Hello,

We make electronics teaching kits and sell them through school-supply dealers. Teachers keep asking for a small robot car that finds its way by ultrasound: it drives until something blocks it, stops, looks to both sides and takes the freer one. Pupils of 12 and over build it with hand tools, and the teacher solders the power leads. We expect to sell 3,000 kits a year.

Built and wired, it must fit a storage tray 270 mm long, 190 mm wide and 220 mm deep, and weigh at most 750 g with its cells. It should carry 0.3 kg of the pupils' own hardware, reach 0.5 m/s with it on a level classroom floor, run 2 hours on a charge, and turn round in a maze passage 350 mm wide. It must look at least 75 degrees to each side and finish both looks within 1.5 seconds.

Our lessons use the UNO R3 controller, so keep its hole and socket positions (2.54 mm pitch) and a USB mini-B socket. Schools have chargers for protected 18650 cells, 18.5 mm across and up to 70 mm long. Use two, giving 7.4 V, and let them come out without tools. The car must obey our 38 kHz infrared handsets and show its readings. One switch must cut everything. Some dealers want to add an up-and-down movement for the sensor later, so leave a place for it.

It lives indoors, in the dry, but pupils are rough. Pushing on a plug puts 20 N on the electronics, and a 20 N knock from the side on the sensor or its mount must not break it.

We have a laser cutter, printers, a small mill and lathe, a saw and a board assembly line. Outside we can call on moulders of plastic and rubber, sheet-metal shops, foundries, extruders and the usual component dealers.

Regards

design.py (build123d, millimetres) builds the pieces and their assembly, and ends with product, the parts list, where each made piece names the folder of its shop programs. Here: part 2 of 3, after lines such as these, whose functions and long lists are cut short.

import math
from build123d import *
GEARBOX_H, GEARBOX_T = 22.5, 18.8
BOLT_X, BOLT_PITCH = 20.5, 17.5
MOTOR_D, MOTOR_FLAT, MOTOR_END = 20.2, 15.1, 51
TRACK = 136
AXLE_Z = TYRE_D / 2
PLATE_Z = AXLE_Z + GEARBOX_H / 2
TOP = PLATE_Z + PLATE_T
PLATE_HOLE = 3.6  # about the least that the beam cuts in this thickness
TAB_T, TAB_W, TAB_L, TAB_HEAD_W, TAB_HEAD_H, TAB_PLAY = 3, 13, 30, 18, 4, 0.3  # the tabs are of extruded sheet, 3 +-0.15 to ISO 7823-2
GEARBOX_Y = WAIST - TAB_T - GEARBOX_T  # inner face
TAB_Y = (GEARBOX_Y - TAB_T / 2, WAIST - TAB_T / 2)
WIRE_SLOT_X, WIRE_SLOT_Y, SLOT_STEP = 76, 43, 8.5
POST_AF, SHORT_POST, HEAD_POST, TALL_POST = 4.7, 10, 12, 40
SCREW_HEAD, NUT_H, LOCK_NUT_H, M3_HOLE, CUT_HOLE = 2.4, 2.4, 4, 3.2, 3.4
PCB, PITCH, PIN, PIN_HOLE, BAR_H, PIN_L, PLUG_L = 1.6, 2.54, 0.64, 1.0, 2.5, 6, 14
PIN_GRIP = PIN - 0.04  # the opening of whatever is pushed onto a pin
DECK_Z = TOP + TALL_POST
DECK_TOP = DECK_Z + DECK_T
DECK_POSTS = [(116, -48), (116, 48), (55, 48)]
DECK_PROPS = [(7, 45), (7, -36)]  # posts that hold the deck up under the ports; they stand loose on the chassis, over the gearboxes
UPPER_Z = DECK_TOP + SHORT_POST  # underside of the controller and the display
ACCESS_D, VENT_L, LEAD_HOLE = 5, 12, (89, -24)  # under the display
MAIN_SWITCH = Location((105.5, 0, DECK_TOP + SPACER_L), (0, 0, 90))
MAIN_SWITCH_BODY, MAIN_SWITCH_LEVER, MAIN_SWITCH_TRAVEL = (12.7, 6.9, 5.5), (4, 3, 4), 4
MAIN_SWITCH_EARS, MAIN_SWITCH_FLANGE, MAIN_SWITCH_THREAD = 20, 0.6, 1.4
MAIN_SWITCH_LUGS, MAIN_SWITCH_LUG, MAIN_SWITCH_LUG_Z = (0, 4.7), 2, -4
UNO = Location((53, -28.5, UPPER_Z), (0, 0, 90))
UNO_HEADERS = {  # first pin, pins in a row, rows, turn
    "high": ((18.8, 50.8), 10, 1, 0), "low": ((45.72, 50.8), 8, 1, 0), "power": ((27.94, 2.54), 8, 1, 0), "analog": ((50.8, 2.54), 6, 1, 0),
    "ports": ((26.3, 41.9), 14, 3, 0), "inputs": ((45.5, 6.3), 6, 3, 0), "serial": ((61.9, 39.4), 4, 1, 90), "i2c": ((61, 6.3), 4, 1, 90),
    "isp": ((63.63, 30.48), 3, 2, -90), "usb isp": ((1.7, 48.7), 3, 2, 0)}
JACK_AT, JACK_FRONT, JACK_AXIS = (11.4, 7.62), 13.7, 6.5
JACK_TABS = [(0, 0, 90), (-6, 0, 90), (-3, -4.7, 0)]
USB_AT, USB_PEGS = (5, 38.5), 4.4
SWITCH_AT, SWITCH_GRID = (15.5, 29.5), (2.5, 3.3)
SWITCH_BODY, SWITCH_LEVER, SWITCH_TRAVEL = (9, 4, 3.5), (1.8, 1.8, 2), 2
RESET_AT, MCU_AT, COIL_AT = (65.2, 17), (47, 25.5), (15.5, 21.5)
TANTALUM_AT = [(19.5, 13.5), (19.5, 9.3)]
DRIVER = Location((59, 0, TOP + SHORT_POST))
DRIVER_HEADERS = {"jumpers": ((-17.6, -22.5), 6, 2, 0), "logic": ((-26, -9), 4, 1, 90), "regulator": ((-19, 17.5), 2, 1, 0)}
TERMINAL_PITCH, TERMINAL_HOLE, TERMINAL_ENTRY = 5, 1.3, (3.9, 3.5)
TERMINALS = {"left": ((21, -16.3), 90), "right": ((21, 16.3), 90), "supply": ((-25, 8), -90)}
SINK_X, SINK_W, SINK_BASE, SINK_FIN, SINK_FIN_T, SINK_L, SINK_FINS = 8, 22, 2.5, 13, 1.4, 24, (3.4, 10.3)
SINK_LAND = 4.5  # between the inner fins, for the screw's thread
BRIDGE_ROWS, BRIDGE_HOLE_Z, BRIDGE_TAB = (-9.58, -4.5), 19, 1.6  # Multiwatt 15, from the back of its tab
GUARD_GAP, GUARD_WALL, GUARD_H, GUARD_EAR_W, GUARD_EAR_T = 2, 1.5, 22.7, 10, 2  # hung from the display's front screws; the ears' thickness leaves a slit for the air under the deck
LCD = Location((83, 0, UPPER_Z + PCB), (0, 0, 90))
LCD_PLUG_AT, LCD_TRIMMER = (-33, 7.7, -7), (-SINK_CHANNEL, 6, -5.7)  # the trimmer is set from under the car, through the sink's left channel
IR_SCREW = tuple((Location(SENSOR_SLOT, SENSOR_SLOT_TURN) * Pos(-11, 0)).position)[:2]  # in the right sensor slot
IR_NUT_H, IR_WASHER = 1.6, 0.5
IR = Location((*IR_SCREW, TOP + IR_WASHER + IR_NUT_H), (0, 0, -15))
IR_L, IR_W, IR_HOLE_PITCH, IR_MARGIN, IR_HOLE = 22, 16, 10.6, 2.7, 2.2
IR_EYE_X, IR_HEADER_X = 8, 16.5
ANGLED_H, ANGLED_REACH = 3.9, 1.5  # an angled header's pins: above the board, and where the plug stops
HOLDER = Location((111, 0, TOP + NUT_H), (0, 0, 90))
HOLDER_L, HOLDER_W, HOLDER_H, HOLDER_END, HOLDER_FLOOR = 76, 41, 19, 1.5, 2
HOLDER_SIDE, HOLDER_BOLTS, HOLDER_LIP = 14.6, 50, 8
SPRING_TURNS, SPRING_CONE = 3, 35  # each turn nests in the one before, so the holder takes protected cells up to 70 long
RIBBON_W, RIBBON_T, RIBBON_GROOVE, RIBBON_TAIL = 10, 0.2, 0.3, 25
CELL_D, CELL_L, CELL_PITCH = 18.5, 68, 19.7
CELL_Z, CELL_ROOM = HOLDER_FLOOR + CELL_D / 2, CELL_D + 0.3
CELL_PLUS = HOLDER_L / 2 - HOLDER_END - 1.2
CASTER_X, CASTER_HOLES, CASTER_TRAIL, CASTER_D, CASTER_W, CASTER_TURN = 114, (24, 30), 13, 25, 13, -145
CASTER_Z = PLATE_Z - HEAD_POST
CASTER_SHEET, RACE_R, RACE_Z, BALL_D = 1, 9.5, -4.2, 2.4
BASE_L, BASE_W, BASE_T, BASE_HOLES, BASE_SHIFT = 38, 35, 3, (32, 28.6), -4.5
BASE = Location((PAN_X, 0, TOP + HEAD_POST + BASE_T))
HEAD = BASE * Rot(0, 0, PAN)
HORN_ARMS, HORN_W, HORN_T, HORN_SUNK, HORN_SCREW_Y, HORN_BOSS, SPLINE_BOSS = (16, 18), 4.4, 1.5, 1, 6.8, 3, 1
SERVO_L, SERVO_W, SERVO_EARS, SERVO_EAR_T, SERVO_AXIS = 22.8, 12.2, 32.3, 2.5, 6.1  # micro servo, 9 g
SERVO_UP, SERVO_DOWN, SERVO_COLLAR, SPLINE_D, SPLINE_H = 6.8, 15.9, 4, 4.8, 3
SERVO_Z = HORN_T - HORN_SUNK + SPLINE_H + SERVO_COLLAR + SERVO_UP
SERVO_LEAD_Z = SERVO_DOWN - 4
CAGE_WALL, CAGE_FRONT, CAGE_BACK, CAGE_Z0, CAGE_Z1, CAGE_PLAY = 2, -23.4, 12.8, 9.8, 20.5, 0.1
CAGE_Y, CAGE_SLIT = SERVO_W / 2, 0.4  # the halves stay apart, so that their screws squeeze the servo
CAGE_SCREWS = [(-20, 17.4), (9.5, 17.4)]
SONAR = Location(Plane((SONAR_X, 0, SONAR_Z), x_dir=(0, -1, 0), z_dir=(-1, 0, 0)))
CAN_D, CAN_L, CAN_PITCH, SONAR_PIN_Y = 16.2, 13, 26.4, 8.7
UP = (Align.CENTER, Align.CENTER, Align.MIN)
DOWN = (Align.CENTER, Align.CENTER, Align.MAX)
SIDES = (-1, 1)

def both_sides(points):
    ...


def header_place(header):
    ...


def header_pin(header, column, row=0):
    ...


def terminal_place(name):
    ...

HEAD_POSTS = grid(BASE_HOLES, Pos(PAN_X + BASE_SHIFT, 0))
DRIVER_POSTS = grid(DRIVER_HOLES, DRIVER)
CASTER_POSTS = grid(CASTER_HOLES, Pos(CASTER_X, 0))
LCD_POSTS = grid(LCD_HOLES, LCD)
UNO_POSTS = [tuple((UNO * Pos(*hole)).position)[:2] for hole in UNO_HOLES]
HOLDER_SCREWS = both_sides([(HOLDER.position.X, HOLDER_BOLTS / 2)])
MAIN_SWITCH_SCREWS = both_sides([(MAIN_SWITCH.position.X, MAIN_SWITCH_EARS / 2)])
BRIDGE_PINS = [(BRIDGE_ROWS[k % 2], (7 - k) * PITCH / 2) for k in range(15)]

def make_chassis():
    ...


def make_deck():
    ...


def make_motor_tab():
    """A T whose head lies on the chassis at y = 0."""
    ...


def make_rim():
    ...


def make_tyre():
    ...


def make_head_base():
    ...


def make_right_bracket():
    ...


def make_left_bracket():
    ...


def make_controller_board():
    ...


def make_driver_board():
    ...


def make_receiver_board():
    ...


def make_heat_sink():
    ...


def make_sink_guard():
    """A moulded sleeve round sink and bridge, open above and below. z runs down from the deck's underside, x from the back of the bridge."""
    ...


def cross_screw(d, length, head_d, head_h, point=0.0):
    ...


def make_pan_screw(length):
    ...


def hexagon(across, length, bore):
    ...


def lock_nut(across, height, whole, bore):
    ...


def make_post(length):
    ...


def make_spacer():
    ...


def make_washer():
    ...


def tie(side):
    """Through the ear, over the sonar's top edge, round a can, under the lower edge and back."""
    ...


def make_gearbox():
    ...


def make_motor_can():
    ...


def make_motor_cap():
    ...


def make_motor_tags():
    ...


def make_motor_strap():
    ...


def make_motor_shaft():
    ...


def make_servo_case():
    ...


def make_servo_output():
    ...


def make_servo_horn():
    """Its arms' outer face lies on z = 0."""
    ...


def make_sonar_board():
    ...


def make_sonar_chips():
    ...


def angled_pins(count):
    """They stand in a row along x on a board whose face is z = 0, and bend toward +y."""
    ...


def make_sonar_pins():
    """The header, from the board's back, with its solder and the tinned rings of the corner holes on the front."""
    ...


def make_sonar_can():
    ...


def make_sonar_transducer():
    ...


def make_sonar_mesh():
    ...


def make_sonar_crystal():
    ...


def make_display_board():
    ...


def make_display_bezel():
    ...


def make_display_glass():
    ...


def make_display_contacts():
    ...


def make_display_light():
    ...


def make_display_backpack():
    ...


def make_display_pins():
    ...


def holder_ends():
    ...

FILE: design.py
def make_holder_tray():
    with BuildPart() as tray:
        Box(HOLDER_L, HOLDER_W, HOLDER_H, align=UP)
        fillet(tray.edges().filter_by(Axis.Z), 2.5)
        fillet(tray.faces().sort_by(Axis.Z)[0].edges(), 1.5)
        with BuildSketch(Plane.XY.offset(HOLDER_FLOOR)), GridLocations(0, CELL_PITCH, 1, 2):
            RectangleRounded(HOLDER_L - 2 * HOLDER_END, CELL_ROOM, 0.8)
        extrude(amount=HOLDER_H, mode=Mode.SUBTRACT)
        with Locations((0, 0, HOLDER_SIDE)):
            Box(HOLDER_L - 6, HOLDER_W + 1, HOLDER_H, align=UP, mode=Mode.SUBTRACT)  # low sides let the cells out under the deck
        with BuildSketch(Plane.YZ):  # lips that snap over each cell
            with Locations((0, HOLDER_SIDE)):
                Rectangle(HOLDER_W, 3, align=(Align.CENTER, Align.MAX))
            with Locations((0, CELL_Z)), GridLocations(CELL_PITCH, 0, 2, 1):
                Circle(CELL_D / 2 + 0.1, mode=Mode.SUBTRACT)
        extrude(amount=(RIBBON_W + 1) / 2 + HOLDER_LIP, both=True)
        with Locations((0, 0, HOLDER_FLOOR - RIBBON_GROOVE)):  # way for the ribbon
            Box(RIBBON_W + 1, CELL_PITCH + CELL_ROOM + 2 * RIBBON_GROOVE, HOLDER_H, align=UP, mode=Mode.SUBTRACT)
        with Locations((-HOLDER_L / 2, 0)), GridLocations(0, 7, 1, 2):  # notches for leads
            Box(2 * HOLDER_END, 1.8, 3, align=UP, mode=Mode.SUBTRACT)
        with Locations(*holder_ends()):
            CounterBoreHole(1.5, 4, 0.6, HOLDER_END)
        with Locations(*[(end * HOLDER_L / 2, 0, CELL_Z - 1) for end in SIDES]):
            Box(1.2, 1.5, 9, mode=Mode.SUBTRACT)
        with Locations((0, 0, HOLDER_FLOOR)), GridLocations(HOLDER_BOLTS, 0, 2, 1):  # collared seats for the screws, between the cells
            Cylinder(3.6, 2.2, align=UP)
            Cylinder(3, HOLDER_H, align=UP, mode=Mode.SUBTRACT)
            Hole(M3_HOLE / 2)
    return tray.part


def make_holder_contacts():
    """An eyelet in each end; the plus ends carry a button, the minus ends a conical spring, drawn 0.3 into its cell."""
    room = HOLDER_L / 2 - HOLDER_END - 0.4 - (CELL_L - CELL_PLUS)
    coil = Helix(pitch=room / math.cos(math.radians(SPRING_CONE)) / SPRING_TURNS, height=room, radius=5, cone_angle=-SPRING_CONE)
    with BuildPart() as spring:
        with BuildSketch(Plane(coil @ 0, z_dir=coil % 0)):
            Circle(0.35)
        sweep(path=coil, is_frenet=True)
    ends = holder_ends()
    with BuildPart() as contacts:
        with Locations(*[end * Pos(0, 0, -0.6) for end in ends]):
            Cylinder(1.5, HOLDER_END - 0.6, align=DOWN)
            Cylinder(1.7, 0.4, align=UP)
            with PolarLocations(2.1, 6):
                Box(1.8, 1.1, 0.4, align=UP)
        with Locations(*[end * Pos(0, 0, -HOLDER_END) for end in ends]):
            Cylinder(6, 0.4, align=DOWN)
        with Locations(*[end * Pos(0, 0, -HOLDER_END) for end in (ends[0], ends[3])]):
            Cylinder(2.8, HOLDER_L / 2 - HOLDER_END - CELL_PLUS, align=DOWN)
        with Locations(*[end * Pos(0, 0, -HOLDER_END - 0.4) * Rot(180, 0, 0) for end in (ends[1], ends[2])]):
            add(spring.part)
        with Locations((HOLDER_L / 2 - HOLDER_END - 0.2, 0, HOLDER_H - 4)):
            Box(0.4, CELL_PITCH, 1.5)  # joins the cells in series
        with Locations(*[Location((-HOLDER_L / 2 + HOLDER_END + 0.2, side * CELL_PITCH / 2, CELL_Z)) for side in SIDES]):
            Box(0.4, 2.4, HOLDER_H - CELL_Z + 1, align=UP)  # solder tags
    return contacts.part


def make_holder_ribbon():
    """Fast on the front wall, under both cells and out over the rear wall: a pull on its tail lifts the rear cell out, then the front one."""
    inside, outside = (CELL_PITCH + CELL_ROOM - RIBBON_T) / 2 + RIBBON_GROOVE, HOLDER_W / 2 + RIBBON_T
    floor, top = HOLDER_FLOOR - RIBBON_GROOVE + RIBBON_T / 2, HOLDER_SIDE + 0.6
    with BuildPart() as ribbon:
        with BuildSketch(Plane.YZ):
            with BuildLine():
                FilletPolyline((inside, HOLDER_SIDE), (inside, floor), (-inside, floor), (-inside, top), (-outside, top), (-outside - 3, top - RIBBON_TAIL), radius=0.5)
            trace(line_width=RIBBON_T)
        extrude(amount=RIBBON_W / 2, both=True)
    return ribbon.part


def make_cell():
    with BuildPart() as cell:
        Cylinder(CELL_D / 2, CELL_L - 1.2, align=UP)
        chamfer(cell.edges().filter_by(GeomType.CIRCLE), 0.4)
        Cylinder(3.3, CELL_L, align=UP)
    return cell.part


# ---------------------------------------------------------------- bought: caster, with the plate's top on z = 0 and the wheel at +x

CASTER_AXLE = Location((CASTER_TRAIL, 0, CASTER_D / 2 - CASTER_Z), (90, 0, 0))
CROWN_Z = RACE_Z - BALL_D / 2


def make_caster_plate():
    with BuildPart() as plate:
        with BuildSketch():
            RectangleRounded(CASTER_HOLES[0] + 8, CASTER_HOLES[1] + 8, 4)
            with GridLocations(*CASTER_HOLES, 2, 2):
                Circle(PLATE_HOLE / 2, mode=Mode.SUBTRACT)
            Circle(13, mode=Mode.SUBTRACT)
        extrude(amount=-CASTER_SHEET)
        race, under = RACE_Z + BALL_D / 2, CROWN_Z - CASTER_SHEET - 0.1
        with BuildSketch(Plane.XZ):  # pressed race, and the swivel rivet
            Polygon((13, 0), (11, race + CASTER_SHEET), (0, race + CASTER_SHEET), (0, under - 1), (5, under - 1), (5, under), (2.5, under), (2.5, race), (11.4, race), (13.4, -CASTER_SHEET), (13.4, 0), align=None)
        revolve(axis=Axis.Z)
    return plate.part


def make_caster_balls():
    with BuildPart() as balls:
        with Locations((0, 0, RACE_Z)), PolarLocations(RACE_R, 18):
            Sphere(BALL_D / 2)
    return balls.part


def make_caster_fork():
    axle, leg = CASTER_AXLE.position, CASTER_W / 2 + 1
    with BuildPart() as fork:
        with BuildSketch(Plane.XZ):  # crown with the lower race
            Polygon((2.55, CROWN_Z), (2.55, CROWN_Z - CASTER_SHEET), (12, CROWN_Z - CASTER_SHEET), (12, RACE_Z), (11, RACE_Z), (11, CROWN_Z), align=None)
        revolve(axis=Axis.Z)
        with BuildSketch(Plane.XZ.offset(leg), Plane.XZ.offset(-leg - CASTER_SHEET)):
            with BuildLine():
                eye = CenterArc((axle.X, axle.Z), 4, 235, 145)
                Polyline(eye @ 1, (8.4, CROWN_Z - 0.5), (-8.4, CROWN_Z - 0.5), (-8.4, CROWN_Z - 4), eye @ 0)
            make_face()
        extrude(amount=CASTER_SHEET)
        with Locations((-8.4, 0, CROWN_Z - 0.5)):  # back
            Box(CASTER_SHEET, 2 * leg, 3.5, align=(Align.MIN, Align.CENTER, Align.MAX))
        with Locations(CASTER_AXLE):  # riveted axle with its spacers
            Cylinder(2, 2 * leg + 4)
            with Locations((0, 0, leg - 0.4), (0, 0, 0.4 - leg)):
                Cylinder(3, 0.8)
    return fork.part


def make_caster_wheel():
    with BuildPart() as wheel:
        Cylinder(CASTER_D / 2, CASTER_W)
        fillet(wheel.edges().filter_by(GeomType.CIRCLE), 3)
        Hole(2.05)
    return wheel.part


# ---------------------------------------------------------------- bought: parts on the boards, standing on z = 0

def pin_grid(count, rows=1):
    return GridLocations(PITCH, PITCH, count, rows, align=Align.MIN)


def make_header_bar(count, rows=1):
    with BuildPart() as bar:
        with BuildSketch():
            with Locations(((count - 1) * PITCH / 2, (rows - 1) * PITCH / 2)):
                Rectangle(count * PITCH, rows * PITCH)
            with Locations((-PITCH / 2, -PITCH / 2)), GridLocations(PITCH, rows * PITCH, count + 1, 2, align=Align.MIN):
                RegularPolygon(0.35, 4, mode=Mode.SUBTRACT)  # break-off notches
            with pin_grid(count, rows):
                Rectangle(PIN_GRIP, PIN_GRIP, mode=Mode.SUBTRACT)
        extrude(amount=BAR_H)
    return bar.part


def make_header_pins(count, rows=1):
    with BuildPart() as pins:
        with Locations((0, 0, -3)), pin_grid(count, rows):
            Box(PIN, PIN, 3 + BAR_H + PIN_L, align=UP)
    return pins.part


def make_socket(count):
    with BuildPart() as socket:
        with Locations(((count - 1) * PITCH / 2, 0)):
            Box(count * PITCH, 2.5, 8.5, align=UP)
        with pin_grid(count):
            Box(PIN, 0.4, 3, align=DOWN)
            with Locations((0, 0, 8.5)):
                Box(0.9, 0.9, 6.5, align=DOWN, mode=Mode.SUBTRACT)
                Box(1.4, 1.4, 0.3, align=DOWN, mode=Mode.SUBTRACT)
    return socket.part


def make_jumper_plug(ways=1):
    """A crimp housing for 0.64 square pins; the pin comes from below, the wire from above."""
    with BuildPart() as plug:
        with Locations(((ways - 1) * PITCH / 2, 0)):
            Box(ways * PITCH - 0.1, PITCH - 0.1, PLUG_L, align=UP)
        with pin_grid(ways):
            Box(PIN_GRIP, PIN_GRIP, PIN_L, align=UP, mode=Mode.SUBTRACT)
            with Locations((0, 0, PLUG_L)):
                Box(1.5, 1.5, PLUG_L - PIN_L, align=DOWN, mode=Mode.SUBTRACT)
            with Locations((0, PITCH / 2, 6)):
                Box(1.4, 0.8, 3, mode=Mode.SUBTRACT)  # latch window
    return plug.part


def make_jumper_cap():
    with BuildPart() as cap:
        with Locations((PITCH / 2, 0)):
            Box(2 * PITCH - 0.1, PITCH - 0.15, 6.2, align=UP)
        chamfer(cap.edges().filter_by(Axis.Z), 0.25)
        with pin_grid(2):
            Box(PIN_GRIP, PIN_GRIP, 6.2, align=UP, mode=Mode.SUBTRACT)
    return cap.part


def make_barrel_socket():
    """For a 5.5 x 2.1 plug, which comes from -x."""
    with BuildPart() as body:
        with BuildSketch(Plane.YZ.offset(-JACK_FRONT)):
            Rectangle(9, 11, align=(Align.CENTER, Align.MIN))
        extrude(amount=3.5)
        with BuildSketch(Plane.YZ.offset(-0.2)):
            Rectangle(8.6, JACK_AXIS, align=(Align.CENTER, Align.MIN))
            with Locations((0, JACK_AXIS)):
                Circle(4.3)
        extrude(amount=-11)
        with Locations(Location((-JACK_FRONT, 0, JACK_AXIS), (0, 90, 0))):
            Cylinder(2.73, 9.5, align=UP, mode=Mode.SUBTRACT)  # the sleeve's spring
    return body.part


def make_barrel_socket_contacts():
    with BuildPart() as metal:
        with Locations(*[Location((x, y, 0), (0, 0, turn)) for x, y, turn in JACK_TABS]):
            Box(2.4, 0.4, 3.5, align=DOWN)
        Box(0.4, 3.6, JACK_AXIS, align=UP)
        with Locations(Location((-0.2, 0, JACK_AXIS), (0, 90, 0))):
            Cylinder(1.8, 0.6, align=UP)  # the centre pin's rivet
        with Locations(Location((9.5 - JACK_FRONT, 0, JACK_AXIS), (0, -90, 0))):
            Cylinder(1.05, 8.5, align=UP)
    return metal.part


def make_plug_barrel():
    with BuildPart() as barrel:
        Cylinder(2.75, 9.5, align=DOWN)
        Hole(1.05)
    return barrel.part


def make_plug_grip():
    with BuildPart() as grip:
        with BuildSketch(Plane.XZ):
            Polygon((0, 0), (4, 0), (4, 1.5), (5.2, 2.5), (5.2, 18), (4.2, 21), (2.9, 35), (1.9, 35), (1.9, 30), (0, 30), align=None)
            with Locations(*[(5.6 - 0.26 * k, 22.5 + 2.8 * k) for k in range(4)]):
                Rectangle(5, 1.1, mode=Mode.SUBTRACT)  # ribs of the strain relief
        revolve(axis=Axis.Z)
        with BuildSketch():
            RegularPolygon(4.8, 8, major_radius=False, rotation=22.5)
        extrude(amount=35, mode=Mode.INTERSECT)
    return grip.part


def make_usb_socket():
    """USB mini-B, with its mouth at -x."""
    mouth = [(-3.4, 3.6), (-3.4, 2.2), (-2.9, 1.6), (-2.9, 0.5), (2.9, 0.5), (2.9, 1.6), (3.4, 2.2), (3.4, 3.6)]
    with BuildPart() as socket:
        with Locations((-0.9, 0)):
            Box(9, 7.7, 4, align=UP)
        with BuildSketch(Plane.YZ.offset(-5.4)):
            Polygon(*mouth, align=None)
            with Locations((0, 2.5)):
                Rectangle(5, 1.3, mode=Mode.SUBTRACT)
        extrude(amount=6, mode=Mode.SUBTRACT)
        with Locations((-2, 0, 4)), GridLocations(0, 3.4, 1, 2):
            Box(4, 0.8, 1, mode=Mode.SUBTRACT)  # spring fingers
        with GridLocations(5.4, 8.6, 2, 2):
            Box(2, 1.4, 0.3, align=UP)
        with GridLocations(0, USB_PEGS, 1, 2):
            Cylinder(0.4, 1, align=DOWN)
    return socket.part


def lever_slot(lever, travel):
    with BuildSketch() as slot:
        Rectangle(lever[0] + travel, lever[1] + 0.2)
    return slot.sketch


def make_controller_switch():
    with BuildPart() as body:
        Box(*SWITCH_BODY, align=UP)
        extrude(Pos(0, 0, SWITCH_BODY[2]) * lever_slot(SWITCH_LEVER, SWITCH_TRAVEL), amount=-1, mode=Mode.SUBTRACT)
        with GridLocations(*SWITCH_GRID, 3, 2):
            Box(0.6, 0.4, 3, align=DOWN)
    return body.part


def make_main_switch():
    """A panel switch: the body hangs under a flange with two tapped ears."""
    width = MAIN_SWITCH_BODY[1]
    with BuildPart() as body:
        Box(*MAIN_SWITCH_BODY, align=DOWN)
        with BuildSketch():
            SlotCenterToCenter(MAIN_SWITCH_EARS, width)
        extrude(amount=MAIN_SWITCH_FLANGE)
        extrude(Pos(0, 0, MAIN_SWITCH_FLANGE) * lever_slot(MAIN_SWITCH_LEVER, MAIN_SWITCH_TRAVEL), amount=-1, mode=Mode.SUBTRACT)
        with GridLocations(MAIN_SWITCH_EARS, 0, 2, 1):
            Cylinder(2.2, MAIN_SWITCH_THREAD, align=UP)
            Hole(1.5)  # M3
        with Locations(*[(x, (width + MAIN_SWITCH_LUG) / 2, MAIN_SWITCH_LUG_Z) for x in MAIN_SWITCH_LUGS]):
            Box(0.6, MAIN_SWITCH_LUG, 2)  # solder lugs, toward the display
    return body.part


def switch_slider(top, lever, travel):
    """Drawn at the end where the switch is on."""
    with BuildPart() as slider:
        with Locations((travel / 2, 0, top - 1)):
            Box(lever[0], lever[1], lever[2] + 1, align=UP)
    return slider.part


def make_reset_button():
    with BuildPart() as button:
        Box(3.2, 4.2, 1.6, align=UP)
        with BuildSketch():
            SlotOverall(3, 2, rotation=90)
        extrude(amount=2.5)
        with GridLocations(2.1, 4.6, 2, 2):
            Box(0.6, 0.8, 0.3, align=UP)
    return button.part


def make_terminal_housing():
    """Two poles; the wires come from -y."""
    depth, entry = TERMINAL_ENTRY
    with BuildPart() as housing:
        with BuildSketch(Plane.YZ):
            Polygon((-depth, 0), (depth, 0), (depth, 6.5), (depth - 1.2, 10), (1.2 - depth, 10), (-depth, 6.5), align=None)
        extrude(amount=TERMINAL_PITCH, both=True)
        with GridLocations(TERMINAL_PITCH, 0, 2, 1):
            with Locations((0, -1.2, entry)):
                Box(3, 5.4, 3.4, mode=Mode.SUBTRACT)
            Cylinder(0.5, entry, align=UP, mode=Mode.SUBTRACT)
            with Locations((0, 0, entry)):
                Cylinder(1.8, 10, align=UP, mode=Mode.SUBTRACT)
    return housing.part


def make_terminal_clamps():
    entry = TERMINAL_ENTRY[1]
    with BuildPart() as clamps:
        with GridLocations(TERMINAL_PITCH, 0, 2, 1):
            with Locations((0, 0, entry)):
                Box(3, 3, 3.4)
                Cylinder(0.5, entry + 3.5, align=DOWN)
                Cylinder(1.25, 4, align=UP)
                Box(2.4, 3, 2.4, mode=Mode.SUBTRACT)
            with Locations((0, 0, 9.3)):
                Cylinder(1.8, 1.8, align=DOWN)
                Box(3.6, 0.6, 1.2, mode=Mode.SUBTRACT)
    return clamps.part


def make_bridge_body():
    with BuildPart() as body:
        with Locations((-BRIDGE_TAB, 0, 4.5)):
            Box(3, 20, 10.7, align=(Align.MAX, Align.CENTER, Align.MIN))
    return body.part


def make_bridge_frame():
    """The tab, whose back lies on x = 0, and the fifteen leads."""
    with BuildPart() as frame:
        with BuildSketch(Plane.YZ) as tab:
            with Locations((0, 4.5)):
                Rectangle(20, BRIDGE_HOLE_Z - 1.7, align=(Align.CENTER, Align.MIN))
            chamfer(tab.vertices().group_by(Axis.Y)[-1], 2)
            with Locations((0, BRIDGE_HOLE_Z)):
                Circle(1.85, mode=Mode.SUBTRACT)
        extrude(amount=-BRIDGE_TAB)
        for row in BRIDGE_ROWS:
            with Locations(*[(x, y, 4.5) for x, y in BRIDGE_PINS if x == row]):
                Box(0.5, 0.7, 7.5, align=DOWN)
                Box(-row - 1, 0.7, 0.5, align=(Align.MIN, Align.CENTER, Align.MAX))
    return frame.part


def make_receiver_shield():
    """The 38 kHz receiver on its three legs, looking toward -x."""
    with BuildPart() as shield:
        with Locations((0, 0, 3.5)):
            Box(3.2, 7, 7.6, align=UP)
        fillet(shield.edges().filter_by(Axis.X), 0.7)
        with Locations((0, 0, 3.5)), GridLocations(0, PITCH, 1, 3):
            Box(0.4, 0.5, 6.2, align=DOWN)
        with Locations(*[Location((-1.6, 0, 7.8), (turn, 0, 0)) for turn in (45, -45)]):  # the cross over the lens
            Box(1.7, 5.8, 0.6, align=(Align.MAX, Align.CENTER, Align.CENTER))
            Box(1.45, 5.2, 0.6, align=(Align.MAX, Align.CENTER, Align.CENTER), mode=Mode.SUBTRACT)
    return shield.part


def make_receiver_lens():
    with BuildPart() as lens:
        with Locations(Location((-1.6, 0, 7.8), (0, -90, 0))):
            Cylinder(2.5, 1.4, align=UP)
        fillet(lens.faces().sort_by(Axis.X)[0].edges(), 1.3)
    return lens.part


def make_processor_body():
    with BuildPart() as body:
        Box(7, 7, 1.2, align=UP)
        chamfer(body.edges().filter_by(Axis.Z), 0.4)
    return body.part


def make_processor_leads():
    with BuildPart() as leads:
        with PolarLocations(4, 4), GridLocations(0, 0.8, 1, 8):
            Box(1, 0.35, 0.6, align=UP)
    return leads.part


def make_coil_core():
    with BuildPart() as core:
        Cylinder(2.9, 4.6, align=UP)
        with Locations((0, 0, 1)):
            Cylinder(2.9, 2.6, align=UP, mode=Mode.SUBTRACT)
        Cylinder(1.3, 4.6, align=UP)
    return core.part


def make_coil_winding():
    with BuildPart() as winding:
        with Locations((0, 0, 1)):
            Cylinder(2.6, 2.6, align=UP)
        Hole(1.3)
    return winding.part


def make_tantalum():
    with BuildPart() as capacitor:
        Box(6, 3.2, 2.6, align=UP)
        chamfer(capacitor.faces().sort_by(Axis.Z)[-1].edges(), 0.3)
    return capacitor.part


# ---------------------------------------------------------------- places

FLIP = Rot(180, 0, 0)
MOTORS = [Location(Plane((0, side * GEARBOX_Y, AXLE_Z), x_dir=(-1, 0, 0), z_dir=(0, side, 0))) for side in SIDES]
WHEELS = [Location(Plane((0, side * TRACK / 2, AXLE_Z), x_dir=(side * -1, 0, 0), z_dir=(0, side, 0))) for side in SIDES]
BOLTS = [motor * Pos(-BOLT_X, y) for motor in MOTORS for y in (-BOLT_PITCH / 2, BOLT_PITCH / 2)]
CASTER = Pos(CASTER_X, 0, CASTER_Z)
FORK = CASTER * Rot(0, 0, CASTER_TURN)
SERVO = Pos(0, 0, SERVO_Z) * FLIP
BRIDGE = DRIVER * Pos(SINK_X, 0, PCB)
SWITCH = UNO * Pos(*SWITCH_AT, PCB)
JACK = UNO * Pos(*JACK_AT, PCB)
BARREL = JACK * Pos(-JACK_FRONT, 0, JACK_AXIS) * Rot(0, -90, 0)
SONAR_HEADER = HEAD * SONAR * Pos(0, SONAR_PIN_Y, -PCB) * Rot(0, 180, 0)
IR_HEADER = IR * Location((IR_HEADER_X, IR_HOLE_PITCH / 2, PCB), (0, 0, -90))
CANS = [HEAD * SONAR * Pos(side * CAN_PITCH / 2, 0) for side in SIDES]


def on_uno(name, row=0):
    return UNO * header_pin(UNO_HEADERS[name], 0, row)


def on_driver(name):
    return DRIVER * header_place(DRIVER_HEADERS[name])


def uno_plug(name, column, row=0):
    return UNO * header_pin(UNO_HEADERS[name], column, row) * Pos(0, 0, BAR_H)


def port_plug(port, row):
    """Row 2 is the signal of that digital port, 1 is 5 V, 0 is ground."""
    return uno_plug("ports", 13 - port, row)


def angled_plugs(header, count):
    return [header * Pos((k - (count - 1) / 2) * PITCH, ANGLED_REACH, ANGLED_H) * Rot(-90, 0, 0) * Rot(0, 0, 180) for k in range(count)]


# The two ends of each jumper wire
SONAR_PLUGS = angled_plugs(SONAR_HEADER, 4)[::-1], [port_plug(12, 0), port_plug(9, 2), port_plug(8, 2), port_plug(12, 1)]
LOGIC_PLUGS = [port_plug(port, 2) for port in (4, 5, 6, 7)], [on_driver("logic") * Pos((3 - k) * PITCH, 0, BAR_H) for k in range(4)]
LCD_PLUGS = ([uno_plug("inputs", 1, 2), uno_plug("inputs", 1, 1), uno_plug("i2c", 1), uno_plug("i2c", 0)],
             [LCD * Pos(*LCD_PLUG_AT) * Pos(0, (1.5 - k) * PITCH) * Rot(0, -90, 0) for k in range(4)])
IR_PLUGS = [port_plug(2, row) for row in range(3)], angled_plugs(IR_HEADER, 3)[::-1]
SERVO_PLUG = port_plug(3, 0) * Rot(0, 0, 90)
PLUGS = [plug for ends in (SONAR_PLUGS, LOGIC_PLUGS, LCD_PLUGS, IR_PLUGS) for end in ends for plug in end]
CAPS = [on_driver("jumpers") * Pos(k * PITCH, 0, BAR_H) * Rot(0, 0, 90) for k in range(6)] + [on_driver("regulator") * Pos(0, 0, BAR_H)]


def at(points, z, turn=Location()):
    return [Pos(x, y, z) * turn for x, y in points]


# ---------------------------------------------------------------- wires

def mouth(place, depth=0.0, body="frame", sleeve=0.0):
    """A wire's end: its body, its point, the way it leaves along the place's z, and how far a sleeve keeps it straight."""
    return body, (place * Pos(0, 0, depth)).position, place.z_axis.direction, sleeve


def wires(colours, starts, route, ends, spread, d=1.3, lead=4):
    """Wires that run side by side along the route, from their own starts to their own ends."""
    route, result = [Vector(p) for p in route], []
    for k, (colour, start, end) in enumerate(zip(colours, starts, ends)):
        line, across, points = [start[1], *route, end[1]], Vector(spread), []
        for before, point, after in zip(line, line[1:], line[2:]):
            way = ((after - point).normalized() + (point - before).normalized()).normalized()
            across = (across - way * across.dot(way)).normalized()
            points.append(("frame", point + across * d * (k - (len(colours) - 1) / 2), way))
        through = [start[:3], (start[0], start[1] + start[2] * (lead + start[3]), start[2]), *points, (end[0], end[1] + end[2] * (lead + end[3]), -end[2]), (end[0], end[1], -end[2])]
        result.append({"d": d, "finish": f"{colour} plastic", "through": [[body, [round(v, 2) for v in p], [round(v, 3) for v in way]] for body, p, way in through]})
    return result


def plugged(plugs, body="frame"):
    return [mouth(plug, PIN_L, body, PLUG_L - PIN_L - 2) for plug in plugs]


def clamped(name):
    return [mouth(DRIVER * terminal_place(name) * Pos(side * TERMINAL_PITCH / 2, 0, TERMINAL_ENTRY[1]) * Rot(90, 0, 0)) for side in SIDES]


def motor_tags(motor):
    return [mouth(motor * Pos(3.8 - MOTOR_END, side * 4, (GEARBOX_T - MOTOR_FLAT) / 2 - 1.4) * Rot(0, -90, 0)) for side in SIDES]


def all_wires():
    sonar_ends, sonar_starts = plugged(SONAR_PLUGS[1]), plugged(SONAR_PLUGS[0], "head")
    arch = [(-62, -6, 130), (-61, 5, 144), (-63, 13, 161), (-58, 14, 174), (-48, 12, 183), (-37, 8, 186), (-27, 4, 180)]
    outer, inner = [0, 3], [1, 2]
    servo_lead = [mouth(HEAD * SERVO * Pos(SERVO_AXIS - 1.5, k * 1.1, -SERVO_LEAD_Z) * Rot(0, 90, 0), body="head") for k in (-1, 0, 1)]
    holder_tags = [mouth(HOLDER * Pos(HOLDER_END + 0.2 - HOLDER_L / 2, side * CELL_PITCH / 2, HOLDER_H + 1)) for side in SIDES]
    barrel_tags = lambda y: [mouth(BARREL * Pos(side * 0.75, y), 30) for side in SIDES]
    cables = wires(["red", "white"], [sonar_starts[k] for k in outer], [*arch, (-14, -1, 169), (0, -4, 156), (10, -2, 142)], [sonar_ends[k] for k in outer], (0.83, -0.55, 0))
    cables += wires(["brown", "black"], [sonar_starts[k] for k in inner], [*[(x - 0.5, y + 1.5, z + 1.2) for x, y, z in arch], (-13, 5, 169), (-2, 7, 158), (2, 9, 143)], [sonar_ends[k] for k in inner], (0.83, -0.55, 0))
    cables += wires(["purple", "grey", "white", "black"], plugged(LOGIC_PLUGS[0]), [(1, 17, 135), (-9, 19, 141), (-25, 19, 143), (-38, 17, 135), (-45, 13, 124), (-44, 5, 113), (-35, 0, 101), (-22, -3, 92), (-4, -3, 87.5), (14, -5, 87), (26, -5, 88)],
                    plugged(LOGIC_PLUGS[1]), (0, -1, 0), lead=2.5)
    cables += wires(["red", "yellow", "green", "blue"], plugged(LCD_PLUGS[0]), [(44, 26, 137), (44, 23, 150), (46, 14, 163), (50, 0, 169), (56, -19, 168), (62, -39, 159), (66, -53, 144), (71, -60, 126), (74, -61, 112), (75, -58, 102)],
                    plugged(LCD_PLUGS[1]), (0.3, 1, 0))
    cables += wires(["black", "white", "grey"], plugged(IR_PLUGS[0]), [(1, 26, 135), (-15, 26, 140), (-28, 27, 134), (-34, 30, 119), (-33, 33, 101), (-30, 35, 87), (-25, 36, 76), (-24, 36, 66)], plugged(IR_PLUGS[1]), (0, 1, 0))
    cables += wires(["brown", "red", "orange"], servo_lead, [(-50, 24, 94), (-45, 50, 89), (-32, 59, 87), (-18, 57, 85), (-2, 56, 86), (11, 57, 98), (13, 54, 114), (8, 58, 123), (0, 55, 129), (2, 44, 134), (7, 34, 136)],
                    plugged([SERVO_PLUG * Pos(k * PITCH, 0) for k in range(3)]), (-0.83, 0.55, 0), d=1.1)
    lugs = [mouth(MAIN_SWITCH * Pos(x, MAIN_SWITCH_BODY[1] / 2 + MAIN_SWITCH_LUG, MAIN_SWITCH_LUG_Z) * Rot(-90, 0, 0)) for x in MAIN_SWITCH_LUGS]
    through_deck = lambda x: [(LEAD_HOLE[0] + x, LEAD_HOLE[1] - 1, DECK_Z - 0.8), (LEAD_HOLE[0] + x, LEAD_HOLE[1] + 1, DECK_TOP + 0.8)]  # clear of the cells' way out
    plus, minus = barrel_tags(-0.8)
    cables += wires(["red"], holder_tags[:1], [(115, -40, 85), (103, -43, 83.5), (93, -40, 83), (90, -32, 84), *through_deck(0.8), (90, -16, 98), (90.7, -6, 97)], lugs[:1], (0, 0, 1), d=1.4, lead=4)
    cables += wires(["red"], [plus], [(52, -76, 105), (61, -70, 96.5), (75, -61, 90.5), (85, -49, 85.5), (88, -34, 84.5), *through_deck(-0.8), (88.2, -16, 98), (88.6, -2, 97.5)], lugs[1:], (0, 0, 1), d=1.4, lead=5.5)
    cables += wires(["black"], [minus], [(53, -77, 107), (62, -71, 98), (76, -61, 92.5), (88, -51, 88), (98, -40, 86)], holder_tags[1:], (0, 0, 1), d=1.4, lead=5.5)
    inboard = [(52, -34, 87), (42, 0, 84), (31, 8, 85.5), (21, 8, 75.5)]  # under the deck, round the heat sink to the supply terminal
    loops = {"red": [(43, -79, 107.5), (46, -75.5, 96.5), (51, -62, 91), (54, -50, 87.5)], "black": [(51, -85, 111), (58, -82, 99), (59, -72, 88), (54, -59, 84), (52, -46, 86)]}
    for k, (colour, loop) in enumerate(loops.items()):
        cables += wires([colour], [barrel_tags(0.8)[k]], [*loop, *[(x, y, z - 1.5 * k) for x, y, z in inboard]], [clamped("supply")[1 - k]], (1, 0, 0), d=1.4, lead=5.5)
    through_slot = lambda y: [(WIRE_SLOT_X - 1, WIRE_SLOT_Y + y, PLATE_Z - 1.5), (WIRE_SLOT_X + 1, WIRE_SLOT_Y + y, TOP + 1.5)]
    for side, motor, name in zip(SIDES, MOTORS, ("left", "right")):
        routes = {"red": [(59, 35.5, 39), (69, 42, 39), *through_slot(1.5), (83, 46, 61), (88.5, 44, 70), (87, 34.5, 75), (89, 22, 68.5)],
                  "black": [(59.5, 34, 35.5), (69, 39, 39), *through_slot(-1.5), (81, 41, 61), (86, 38, 70), (86, 29, 75), (89, 16.5, 69)]}
        for (colour, route), tag, pole in zip(routes.items(), motor_tags(motor)[::-side], clamped(name)[::-side]):
            cables += wires([colour], [tag], [(x, side * y, z) for x, y, z in route], [pole], (0, side, 0), d=1.4, lead=3.5)
    return cables


if __name__ == "__main__":
    tab, rim, tyre, plug, cap, cell = make_motor_tab(), make_rim(), make_tyre(), make_jumper_plug(), make_jumper_cap(), make_cell()
    gearbox, can, end_cap, tags, strap, shaft = make_gearbox(), make_motor_can(), make_motor_cap(), make_motor_tags(), make_motor_strap(), make_motor_shaft()
    short_post, head_post, tall_post = make_post(SHORT_POST), make_post(HEAD_POST), make_post(TALL_POST)
    m3x6, m3x8, m3x10, m3x14, m3x30 = (make_pan_screw(length) for length in (6, 8, 10, 14, 30))
    board_screw = cross_screw(3, 6, 4.5, 1.8)
    cage_screw, horn_screw = cross_screw(2.2, 16, 4.2, 1.8, point=1.8), cross_screw(1.6, 6, 3, 1.3, point=1.3)
    nut, locking_nut, washer, spacer = hexagon(5.5, NUT_H, 3), lock_nut(5.5, NUT_H, LOCK_NUT_H, 3), make_washer(), make_spacer()
    sonar_can, transducer, mesh = make_sonar_can(), make_sonar_transducer(), make_sonar_mesh()
    socket_8, bar_14, bar_6, bar_4, pins_4 = make_socket(8), make_header_bar(14), make_header_bar(6), make_header_bar(4), make_header_pins(4)
    isp_bar, isp_pins, housing, clamps, tantalum = make_header_bar(3, 2), make_header_pins(3, 2), make_terminal_housing(), make_terminal_clamps(), make_tantalum()
    assembly = Compound(children=[
        Pos(0, 0, PLATE_Z) * make_chassis(),  # Chassis-1
        Pos(0, 0, DECK_Z) * make_deck(),  # Deck-1
        *[Location((BOLT_X, side * y + TAB_T / 2, TOP), (90, 0, 0)) * tab for side in SIDES for y in TAB_Y],  # Motor tab
        *[place * gearbox for place in MOTORS],  # Gearbox
        *[place * can for place in MOTORS],  # Motor can
        *[place * end_cap for place in MOTORS],  # Motor cap
        *[place * tags for place in MOTORS],  # Motor tags
        *[place * strap for place in MOTORS],  # Motor strap
        *[place * shaft for place in MOTORS],  # Motor shaft
        *[place * rim for place in WHEELS],  # Rim
        *[place * tyre for place in WHEELS],  # Tyre
        *[place * Pos(0, 0, GEARBOX_T + TAB_T) * m3x30 for place in BOLTS],  # Motor bolt
        *[place * locking_nut for place in [bolt * Pos(0, 0, -TAB_T) * FLIP * Rot(0, 0, 30) for bolt in BOLTS] + at(HOLDER_SCREWS, PLATE_Z, FLIP)],  # Lock nut
        *[place * nut for place in at(HOLDER_SCREWS, TOP)],  # Nut

        *[place * short_post for place in at(DRIVER_POSTS, TOP) + at(UNO_POSTS + LCD_POSTS, DECK_TOP)],  # Short post
        *[place * head_post for place in at(HEAD_POSTS, TOP) + at(CASTER_POSTS, CASTER_Z)],  # Medium post
        *[place * tall_post for place in at(DECK_POSTS + DECK_PROPS, TOP)],  # Tall post
        *[place * m3x10 for place in at(DRIVER_POSTS + HEAD_POSTS + DECK_POSTS, PLATE_Z, FLIP) + at(CASTER_POSTS, TOP) + at(MAIN_SWITCH_SCREWS, DECK_Z, FLIP)],  # Chassis screw
        *[place * m3x8 for place in at(HEAD_POSTS, BASE.position.Z) + at(DECK_POSTS + DECK_PROPS, DECK_TOP) + at(LCD_POSTS[1::2], DECK_Z - GUARD_EAR_T, FLIP)],  # Top screw
        *[place * m3x6 for place in at(CASTER_POSTS, CASTER_Z - CASTER_SHEET, FLIP) + at(UNO_POSTS + LCD_POSTS[::2], DECK_Z, FLIP)],  # Short screw
        *[place * board_screw for place in at(DRIVER_POSTS, DRIVER.position.Z + PCB) + at(UNO_POSTS[:3] + LCD_POSTS, UPPER_Z + PCB)],  # Board screw
        CASTER * make_caster_plate(),  # Caster plate-1
        CASTER * make_caster_balls(),  # Caster balls-1
        FORK * make_caster_fork(),  # Caster fork-1
        FORK * CASTER_AXLE * make_caster_wheel(),  # Caster wheel-1
        HOLDER * make_holder_tray(),  # Holder tray-1
        HOLDER * make_holder_contacts(),  # Holder contacts-1
        HOLDER * make_holder_ribbon(),  # Holder ribbon-1
        *[place * m3x14 for place in at(HOLDER_SCREWS, HOLDER.position.Z + HOLDER_FLOOR)],  # Holder screw
        *[HOLDER * Location((side * (CELL_PLUS - CELL_L), side * CELL_PITCH / 2, CELL_Z), (0, side * 90, 0)) * cell for side in SIDES],  # Cell
        BASE * make_head_base(),  # Head base-1
        BASE * Pos(0, 0, -HORN_SUNK) * make_servo_horn(),  # Servo horn-1
        *[BASE * place * horn_screw for place in at(both_sides([(0, HORN_SCREW_Y)]), HORN_T - HORN_SUNK)],  # Horn screw
        BASE * Pos(0, 0, -BASE_T - SPLINE_BOSS) * FLIP * cross_screw(2, 8, 4, 1.6),  # Spline screw-1
        BASE * SERVO * make_servo_output(),  # Servo output-1
        HEAD * SERVO * make_servo_case(),  # Servo case-1
        HEAD * make_left_bracket(),  # Left bracket-1
        HEAD * make_right_bracket(),  # Right bracket-1
        *[HEAD * Location((x, -CAGE_Y - CAGE_WALL, z), (90, 0, 0)) * cage_screw for x, z in CAGE_SCREWS],  # Bracket screw
        HEAD * SONAR * make_sonar_board(),  # Sonar board-1
        HEAD * SONAR * make_sonar_chips(),  # Sonar chips-1
        SONAR_HEADER * make_sonar_pins(),  # Sonar pins-1
        HEAD * SONAR * Pos(0, -7.7) * make_sonar_crystal(),  # Sonar crystal-1
        *[place * sonar_can for place in CANS],  # Sonar can
        *[place * transducer for place in CANS],  # Sonar transducer
        *[place * mesh for place in CANS],  # Sonar mesh
        HEAD * tie(-1),  # Left tie-1
        HEAD * tie(1),  # Right tie-1
        UNO * make_controller_board(),  # Controller board-1
        on_uno("high") * make_socket(10),  # Ten-way socket-1
        *[on_uno(name) * socket_8 for name in ("low", "power")],  # Eight-way socket
        on_uno("analog") * make_socket(6),  # Six-way socket-1
        on_uno("ports") * make_header_pins(14, 3),  # Port pins-1
        on_uno("ports", 0) * bar_14,  # Port ground bar-1
        on_uno("ports", 1) * bar_14,  # Port supply bar-1
        on_uno("ports", 2) * bar_14,  # Port signal bar-1
        on_uno("inputs") * make_header_pins(6, 3),  # Input pins-1
        on_uno("inputs", 0) * bar_6,  # Input signal bar-1
        on_uno("inputs", 1) * bar_6,  # Input supply bar-1
        on_uno("inputs", 2) * bar_6,  # Input ground bar-1
        *[on_uno(name) * pins_4 for name in ("serial", "i2c")],  # Bus pins
        *[on_uno(name) * bar_4 for name in ("serial", "i2c")],  # Bus bar
        *[on_uno(name) * isp_pins for name in ("isp", "usb isp")],  # Programming pins
        *[on_uno(name) * isp_bar for name in ("isp", "usb isp")],  # Programming bar
        JACK * make_barrel_socket(),  # Barrel socket-1
        JACK * make_barrel_socket_contacts(),  # Barrel socket contacts-1
        UNO * Pos(*USB_AT, PCB) * make_usb_socket(),  # USB socket-1
        SWITCH * make_controller_switch(),  # Controller switch-1
        SWITCH * switch_slider(SWITCH_BODY[2], SWITCH_LEVER, SWITCH_TRAVEL),  # Controller switch slider-1
        UNO * Pos(*RESET_AT, PCB) * make_reset_button(),  # Reset button-1
        UNO * Pos(*MCU_AT, PCB) * make_processor_body(),  # Processor-1
        UNO * Pos(*MCU_AT, PCB) * make_processor_leads(),  # Processor leads-1
        UNO * Pos(*COIL_AT, PCB) * make_coil_core(),  # Coil core-1
        UNO * Pos(*COIL_AT, PCB) * make_coil_winding(),  # Coil winding-1
        *[UNO * place * tantalum for place in at(TANTALUM_AT, PCB)],  # Tantalum capacitor
        BARREL * make_plug_barrel(),  # Plug barrel-1
        BARREL * make_plug_grip(),  # Plug grip-1
        DRIVER * make_driver_board(),  # Driver board-1
        BRIDGE * make_bridge_frame(),  # Bridge frame-1
        BRIDGE * make_bridge_body(),  # Bridge body-1
        BRIDGE * make_heat_sink(),  # Heat sink-1
        Pos(BRIDGE.position.X, 0, DECK_Z) * FLIP * make_sink_guard(),  # Sink guard-1
        BRIDGE * Location((-BRIDGE_TAB, 0, BRIDGE_HOLE_Z), (0, -90, 0)) * m3x6,  # Short screw-11
        *[DRIVER * terminal_place(name) * housing for name in TERMINALS],  # Terminal housing
        *[DRIVER * terminal_place(name) * clamps for name in TERMINALS],  # Terminal clamps
        on_driver("jumpers") * make_header_pins(6, 2),  # Option pins-1
        on_driver("jumpers") * make_header_bar(6, 2),  # Option bar-1
        on_driver("logic") * pins_4,  # Logic pins-1
        on_driver("logic") * bar_4,  # Logic bar-1
        on_driver("regulator") * make_header_pins(2),  # Regulator pins-1
        on_driver("regulator") * make_header_bar(2),  # Regulator bar-1
        *[place * cap for place in CAPS],  # Jumper cap
        MAIN_SWITCH * make_main_switch(),  # Main switch-1
        MAIN_SWITCH * switch_slider(MAIN_SWITCH_FLANGE, MAIN_SWITCH_LEVER, MAIN_SWITCH_TRAVEL),  # Main switch slider-1
        *[place * spacer for place in at(MAIN_SWITCH_SCREWS, DECK_TOP)],  # Spacer
        LCD * make_display_board(),  # Display board-1
        LCD * make_display_bezel(),  # Display bezel-1
        LCD * make_display_glass(),  # Display glass-1
        LCD * make_display_contacts(),  # Display contacts-1
        LCD * make_display_light(),  # Display light-1
        LCD * make_display_backpack(),  # Display backpack-1
        LCD * make_display_pins(),  # Display pins-1
        IR * make_receiver_board(),  # Receiver board-1
        IR * Pos(IR_EYE_X, IR_HOLE_PITCH / 2, PCB) * make_receiver_shield(),  # Receiver shield-1
        IR * Pos(IR_EYE_X, IR_HOLE_PITCH / 2, PCB) * make_receiver_lens(),  # Receiver lens-1
        IR_HEADER * angled_pins(3),  # Receiver pins-1
        IR_HEADER * Pos(-PITCH, 0) * make_header_bar(3),  # Receiver bar-1
        IR * Pos(0, 0, PCB) * cross_screw(2, 12, 4, 1.6),  # Receiver screw-1
        Pos(*IR_SCREW, TOP + IR_WASHER) * hexagon(4, IR_NUT_H, 2),  # Small nut-1
        Pos(*IR_SCREW, PLATE_Z - IR_WASHER) * FLIP * lock_nut(4, IR_NUT_H, 2.2, 2),  # Small lock nut-1
        *[Pos(*IR_SCREW, z) * washer for z in (TOP, PLATE_Z - IR_WASHER)],  # Washer
        *[place * plug for place in PLUGS],  # Jumper plug
        SERVO_PLUG * make_jumper_plug(3),  # Servo plug-1
    ])

    def made(folder, material, finish, **more):
        return {"folder": folder, "material": material, "finish": finish, **more}

    def unit(name, parts):
        """A bought unit: each part's material, finish, grams, and what else it needs."""
        return {piece: {"bought": name, "material": p[0], "finish": p[1], "grams": p[2], **(p[3] if len(p) > 3 else {})} for piece, p in parts.items()}

    def thread(male, d, pitch, z0, z1):
        return {"male": male, "d": d, "pitch": pitch, "from": [0, 0, z0], "to": [0, 0, z1]}

    def post(length):
        return {"bought": f"hexagon standoff M3 x {length}, female-female, {POST_AF} across flats, brass", "material": "brass", "finish": "#d9a020 brass", "grams": round(0.1 * length, 1),
                "threads": [thread(False, 3, 0.5, 0, length / 2), thread(False, 3, 0.5, length, length / 2)]}

    def header(name, pins, count, bars):
        return unit(f"pin header {name}, 2.54 mm pitch", {pins: ("brass", "nickel", round(0.04 * count, 2)), **{bar: ("pbt", colour, round(0.02 * count / len(bars), 2)) for bar, colour in bars.items()}})

    def copies(name, first, last=None):
        return [f"{name}-{k}" for k in (range(first, last + 1) if last else range(1, first + 1))]

    def one(*names, k=1):
        return [f"{name}-{k}" for name in names]

    def put(what, way=(0, 0, 1), travel=20):
        return {"put": what, "from": [round(v, 4) for v in way], "travel": travel}

    def group(name, *steps):
        return {"group": name, "steps": list(steps)}

    def switch_joint(name, place, travel):
        return {"name": name.lower(), "type": "slide", "on": "frame", "moves": name.lower(), "at": list(place.position), "axis": list(place.x_axis.direction), "range": [-travel, 0],
                "holds_by": one(name, f"{name} slider")}

    YELLOW, BLUE, RED, BLACK = "#f7c518 plastic", "#1450d8 plastic", "#dc1e1e plastic", "black plastic"
    BELOW = (0, 0, -1)
    forward, right = tuple(-HEAD.x_axis.direction), tuple(HEAD.y_axis.direction)
    left = tuple(-v for v in right)
    motor_parts = ("Gearbox", "Motor can", "Motor cap", "Motor tags", "Motor strap", "Motor shaft")
    sonar = one("Sonar board", "Sonar chips", "Sonar pins", "Sonar crystal") + copies("Sonar can", 2) + copies("Sonar transducer", 2) + copies("Sonar mesh", 2)
    display = one("Display board", "Display bezel", "Display glass", "Display contacts", "Display light", "Display backpack", "Display pins")
    soldered = {  # each unit on a board; the first of its parts is the one that is soldered
        "Controller board-1": [one("Processor leads", "Processor"), one("Coil core", "Coil winding"), ["Tantalum capacitor-1"], ["Tantalum capacitor-2"], one("Reset button"), one("USB socket"),
                               one("Controller switch", "Controller switch slider"), one("Port pins", "Port ground bar", "Port supply bar", "Port signal bar"),
                               one("Input pins", "Input ground bar", "Input supply bar", "Input signal bar"), *[one("Bus pins", "Bus bar", k=k) for k in (1, 2)],
                               *[one("Programming pins", "Programming bar", k=k) for k in (1, 2)], one("Ten-way socket"), ["Eight-way socket-1"], ["Eight-way socket-2"], one("Six-way socket"),
                               one("Barrel socket contacts", "Barrel socket")],
        "Driver board-1": [one("Option pins", "Option bar"), one("Logic pins", "Logic bar"), one("Regulator pins", "Regulator bar"),
                           *[one("Terminal clamps", "Terminal housing", k=k) for k in (1, 2, 3)]],
        "Receiver board-1": [one("Receiver shield", "Receiver lens"), one("Receiver pins", "Receiver bar")]}
    plug_pins = ["Sonar pins-1"] * 4 + ["Port pins-1"] * 8 + ["Logic pins-1"] * 4 + ["Input pins-1"] * 2 + ["Bus pins-2"] * 2 + ["Display pins-1"] * 4 + ["Port pins-1"] * 3 + ["Receiver pins-1"] * 3
    plug_steps = [put([f"Jumper plug-{k + 1}"], place.z_axis.direction, 8) for k, place in enumerate(PLUGS)]
    logic_plugs = slice(12, 16)

    def motor_steps(k, side, lower, upper):
        """The motor slides in with its outer tab, and hangs in the inner one by the lower bolt. One hand then holds each nut by its flats while the other turns the bolt."""
        out = (0, side, 0)
        return [group(f"motor {k}", {"put": one(*motor_parts, k=k)}, put([f"Motor tab-{2 * k}"], out), put([f"Motor bolt-{lower}"], out, 32)),
                put([f"@motor {k}"], out, 40), put([f"Lock nut-{lower}"], (0, -side, 0), 6), put([f"Lock nut-{upper}"]), put([f"Motor bolt-{upper}"], out, 32)]

    def board_steps(board):
        return [{"put": [board]}, *[put(parts, travel=15) for parts in soldered[board]]]

    product = {
        "name": "Ultrasonic obstacle-avoiding robot car",
        "yearly": 3000,
        "pieces": {
            "Chassis": made("chassis", "acrylic", "clear"),
            "Deck": made("deck", "acrylic", BLACK),
            "Motor tab": made("motor_tab", "acrylic", "clear"),
            "Rim": made("rim", "ABS", "#e6e010 plastic"),
            "Tyre": made("tyre", "rubber NR", "black rubber"),
            "Head base": made("head_base", "PA6", BLACK),
            "Left bracket": made("left_bracket", "PA6", BLACK),
            "Right bracket": made("right_bracket", "PA6", BLACK),
            "Sink guard": made("sink_guard", "PA6", BLACK),
            "Controller board": made("controller_board", "FR4", RED),
            "Driver board": made("driver_board", "FR4", RED),
            "Receiver board": made("receiver_board", "FR4", BLACK),
            "Heat sink": made("heat_sink", "aluminium 6063-T6", "black anodised aluminium", threads=[{"male": False, "d": 3, "pitch": 0.5, "from": [0, 0, BRIDGE_HOLE_Z], "to": [SINK_LAND, 0, BRIDGE_HOLE_Z]}]),
            **unit("TT gear motor 1:48, 3-6 V, 200 rpm, shaft on both sides, no front lug", {
                "Gearbox": ("abs", "#e8d010 plastic", 11), "Motor can": ("zinc steel", "zinc steel", 15.5), "Motor cap": ("nylon", BLACK, 1.4), "Motor tags": ("brass", "copper", 0.04),
                "Motor strap": ("pc", "clear", 0.4, {"flexible": True}), "Motor shaft": ("nylon", "white plastic", 1)}),
            **unit("hobby servo micro 9 g, plastic gears, 0.18 N m, 5 V", {
                "Servo case": ("pc", "#3a44c0 plastic", 8.3), "Servo output": ("pom", "white plastic", 0.3, {"threads": [thread(False, 2, 0.4, SERVO_UP + SERVO_COLLAR + SPLINE_H, SERVO_UP + SERVO_COLLAR - 1.2)]})}),
            **unit("servo cross horn, 21 teeth, arms 16 and 18, outer holes 1.7", {"Servo horn": ("pom", "white plastic", 0.4)}),
            **unit("swivel caster, top plate 38 x 32, 25 x 13 nylon wheel, 10 kg", {
                "Caster plate": ("zinc steel", "zinc steel", 11), "Caster balls": ("steel", "steel", 1), "Caster fork": ("zinc steel", "zinc steel", 11), "Caster wheel": ("nylon", "white plastic", 6)}),
            **unit("battery holder 2 x 18650, for protected cells up to 70 long, 76 x 41 x 19, two holes 50 apart, with pull ribbon, 7.4 V", {
                "Holder tray": ("pp", BLACK, 13), "Holder contacts": ("spring steel, nickel plated", "nickel", 2.5, {"flexible": True}), "Holder ribbon": ("polyester fabric", "black fabric", 0.2, {"flexible": True})}),
            **unit("lithium-ion cell 18650, 3.7 V 2600 mAh, with protection board and PTC thermistor", {"Cell": ("steel", BLACK, 45)}),
            **unit("ultrasonic sensor module HC-SR04, 5 V 15 mA, 2 to 400 cm", {
                "Sonar board": ("glass-filled epoxy board", "#123c9c plastic", 2.8), "Sonar chips": ("epoxy", BLACK, 0.6), "Sonar pins": ("brass", "nickel", 0.2), "Sonar crystal": ("steel", "nickel", 0.5),
                "Sonar can": ("aluminium", "aluminium", 1.1), "Sonar transducer": ("pbt", BLACK, 1.1), "Sonar mesh": ("steel", "dark grey paint", 0.1)}),
            **unit("LCD module 1602 with M3 holes and I2C backpack, 16 x 2, 5 V 30 mA", {
                "Display board": ("glass-filled epoxy board", "#1e8c3c plastic", 8.8), "Display bezel": ("mild steel", "black paint", 8), "Display glass": ("glass", "#8a92b4 plastic", 10),
                "Display contacts": ("silicone", "#e07070 plastic", 1.2), "Display light": ("acrylic", "white plastic", 4), "Display backpack": ("epoxy board with parts", BLACK, 5.4), "Display pins": ("brass", "tin", 0.35)}),
            **unit("DC barrel socket DC-005, 5.5 x 2.1, round-backed, 24 V 2.5 A", {"Barrel socket": ("pbt", BLACK, 1.2), "Barrel socket contacts": ("brass", "nickel", 0.4)}),
            **unit("DC barrel plug 5.5 x 2.1, centre plus, 24 V 3 A", {"Plug barrel": ("brass", "nickel", 1.2), "Plug grip": ("pvc", "#282828 plastic", 2.6)}),
            **unit("USB mini-B socket, for boards", {"USB socket": ("brass", "nickel", 0.7)}),
            **unit("slide switch DPDT, 9 x 4, 2 mm travel, for boards, 30 V 0.5 A a pole", {"Controller switch": ("steel", "nickel", 0.4), "Controller switch slider": ("pom", BLACK, 0.02)}),
            **unit("panel slide switch on-off, body 12.7 x 6.9, M3 ears 20 apart, side solder lugs, 28 V DC 5 A", {
                "Main switch": ("steel", "blackened steel", 1.8, {"threads": [{"male": False, "d": 3, "pitch": 0.5, "from": [x, 0, 0], "to": [x, 0, MAIN_SWITCH_THREAD]} for x in (-MAIN_SWITCH_EARS / 2, MAIN_SWITCH_EARS / 2)]}),
                "Main switch slider": ("pom", BLACK, 0.3)}),
            **unit("round spacer M3 x 6, bore 3.2, outside 6, nylon", {"Spacer": ("pa6", BLACK, 0.14)}),
            **unit("tact switch 3 x 4, surface mount", {"Reset button": ("steel", "nickel", 0.1)}),
            **unit("microcontroller ATmega328P, TQFP-32, 5 V", {"Processor": ("epoxy", "#303030 plastic", 0.12), "Processor leads": ("copper", "tin", 0.03)}),
            **unit("power inductor 22 uH 1.5 A, drum core 5.8", {"Coil core": ("ferrite", "#50555c plastic", 0.3), "Coil winding": ("copper", "copper", 0.2)}),
            **unit("low-ESR tantalum capacitor 100 uF 10 V, 0.1 ohm at most, case C", {"Tantalum capacitor": ("epoxy", "#d8902c plastic", 0.2)}),
            **unit("dual H-bridge L298N, Multiwatt 15, 46 V 2 A", {"Bridge frame": ("copper", "tin", 4.5), "Bridge body": ("epoxy", BLACK, 1.2)}),
            **unit("terminal block, 2 poles, pcb 5.00 mm, 300 V, 10 A", {"Terminal housing": ("pa66", BLUE, 0.5), "Terminal clamps": ("brass", "tin", 0.7)}),
            **unit("infrared receiver VS1838B, 38 kHz, 5 V", {"Receiver shield": ("steel", "nickel", 0.4), "Receiver lens": ("epoxy", BLACK, 0.05)}),
            **unit("yellow socket strip 1x10, 2.54 mm pitch, 3 A", {"Ten-way socket": ("pbt", YELLOW, 0.8)}),
            **unit("yellow socket strip 1x8, 2.54 mm pitch, 3 A", {"Eight-way socket": ("pbt", YELLOW, 0.65)}),
            **unit("yellow socket strip 1x6, 2.54 mm pitch, 3 A", {"Six-way socket": ("pbt", YELLOW, 0.5)}),
            **header("3x14", "Port pins", 42, {"Port ground bar": BLUE, "Port supply bar": RED, "Port signal bar": YELLOW}),
            **header("3x6", "Input pins", 18, {"Input ground bar": BLUE, "Input supply bar": RED, "Input signal bar": YELLOW}),
            **header("1x4 blue", "Bus pins", 4, {"Bus bar": BLUE}),
            **header("2x3", "Programming pins", 6, {"Programming bar": YELLOW}),
            **header("2x6", "Option pins", 12, {"Option bar": BLACK}),
            **header("1x4", "Logic pins", 4, {"Logic bar": BLACK}),
            **header("1x2", "Regulator pins", 2, {"Regulator bar": BLACK}),
            **header("1x3 angled", "Receiver pins", 3, {"Receiver bar": BLACK}),
            **unit("jumper cap, 2.54 mm pitch", {"Jumper cap": ("pbt", "#2cc070 plastic", 0.1)}),
            **unit("jumper wire plug, female 1-way, 2.54 mm, 3 A", {"Jumper plug": ("pbt", BLACK, 0.15)}),
            **unit("servo lead plug, female 3-way, 2.54 mm, 3 A", {"Servo plug": ("pbt", BLACK, 0.45)}),
            **unit("twist tie wire 1.5, plastic coated, 120 long, for the left can", {"Left tie": ("coated wire", "#d4dce8 plastic", 0.3, {"flexible": True})}),
            **unit("twist tie wire 1.5, plastic coated, 120 long, for the right can", {"Right tie": ("coated wire", "#d4dce8 plastic", 0.3, {"flexible": True})}),
            "Short post": post(SHORT_POST), "Medium post": post(HEAD_POST), "Tall post": post(TALL_POST),
            **unit("small-head cross screw M3 x 6, head 4.5", {"Board screw": ("steel", "nickel", 0.5, {"threads": [thread(True, 3, 0.5, 0, -6)]})}),
            "Short screw": {"bought": "ISO7045 M3x6"}, "Top screw": {"bought": "ISO7045 M3x8"}, "Chassis screw": {"bought": "ISO7045 M3x10"}, "Holder screw": {"bought": "ISO7045 M3x14"}, "Motor bolt": {"bought": "ISO7045 M3x30"},
            "Spline screw": {"bought": "ISO7045 M2x8"}, "Receiver screw": {"bought": "ISO7045 M2x12"}, "Bracket screw": {"bought": "TAPPING 2.2x16"}, "Horn screw": {"bought": "TAPPING 1.6x6"},
            "Nut": {"bought": "ISO4032 M3"}, "Lock nut": {"bought": "ISO10511 M3"}, "Small nut": {"bought": "ISO4032 M2"}, "Small lock nut": {"bought": "ISO10511 M2"},
            **unit("large washer M2, 2.2 x 6 x 0.5", {"Washer": ("mild steel", "zinc steel", 0.1)}),
        },
        "bodies": {
            "frame": ["Chassis-1"],
            "left wheel": one("Motor shaft", "Rim", "Tyre"),
            "right wheel": one("Motor shaft", "Rim", "Tyre", k=2),
            "head": one("Servo case", "Left bracket", "Right bracket", "Left tie", "Right tie") + copies("Bracket screw", 2) + sonar + copies("Jumper plug", 4),
            "caster": ["Caster fork-1"],
            "caster wheel": ["Caster wheel-1"],
            "controller switch": ["Controller switch slider-1"],
            "main switch": ["Main switch slider-1"],
        },
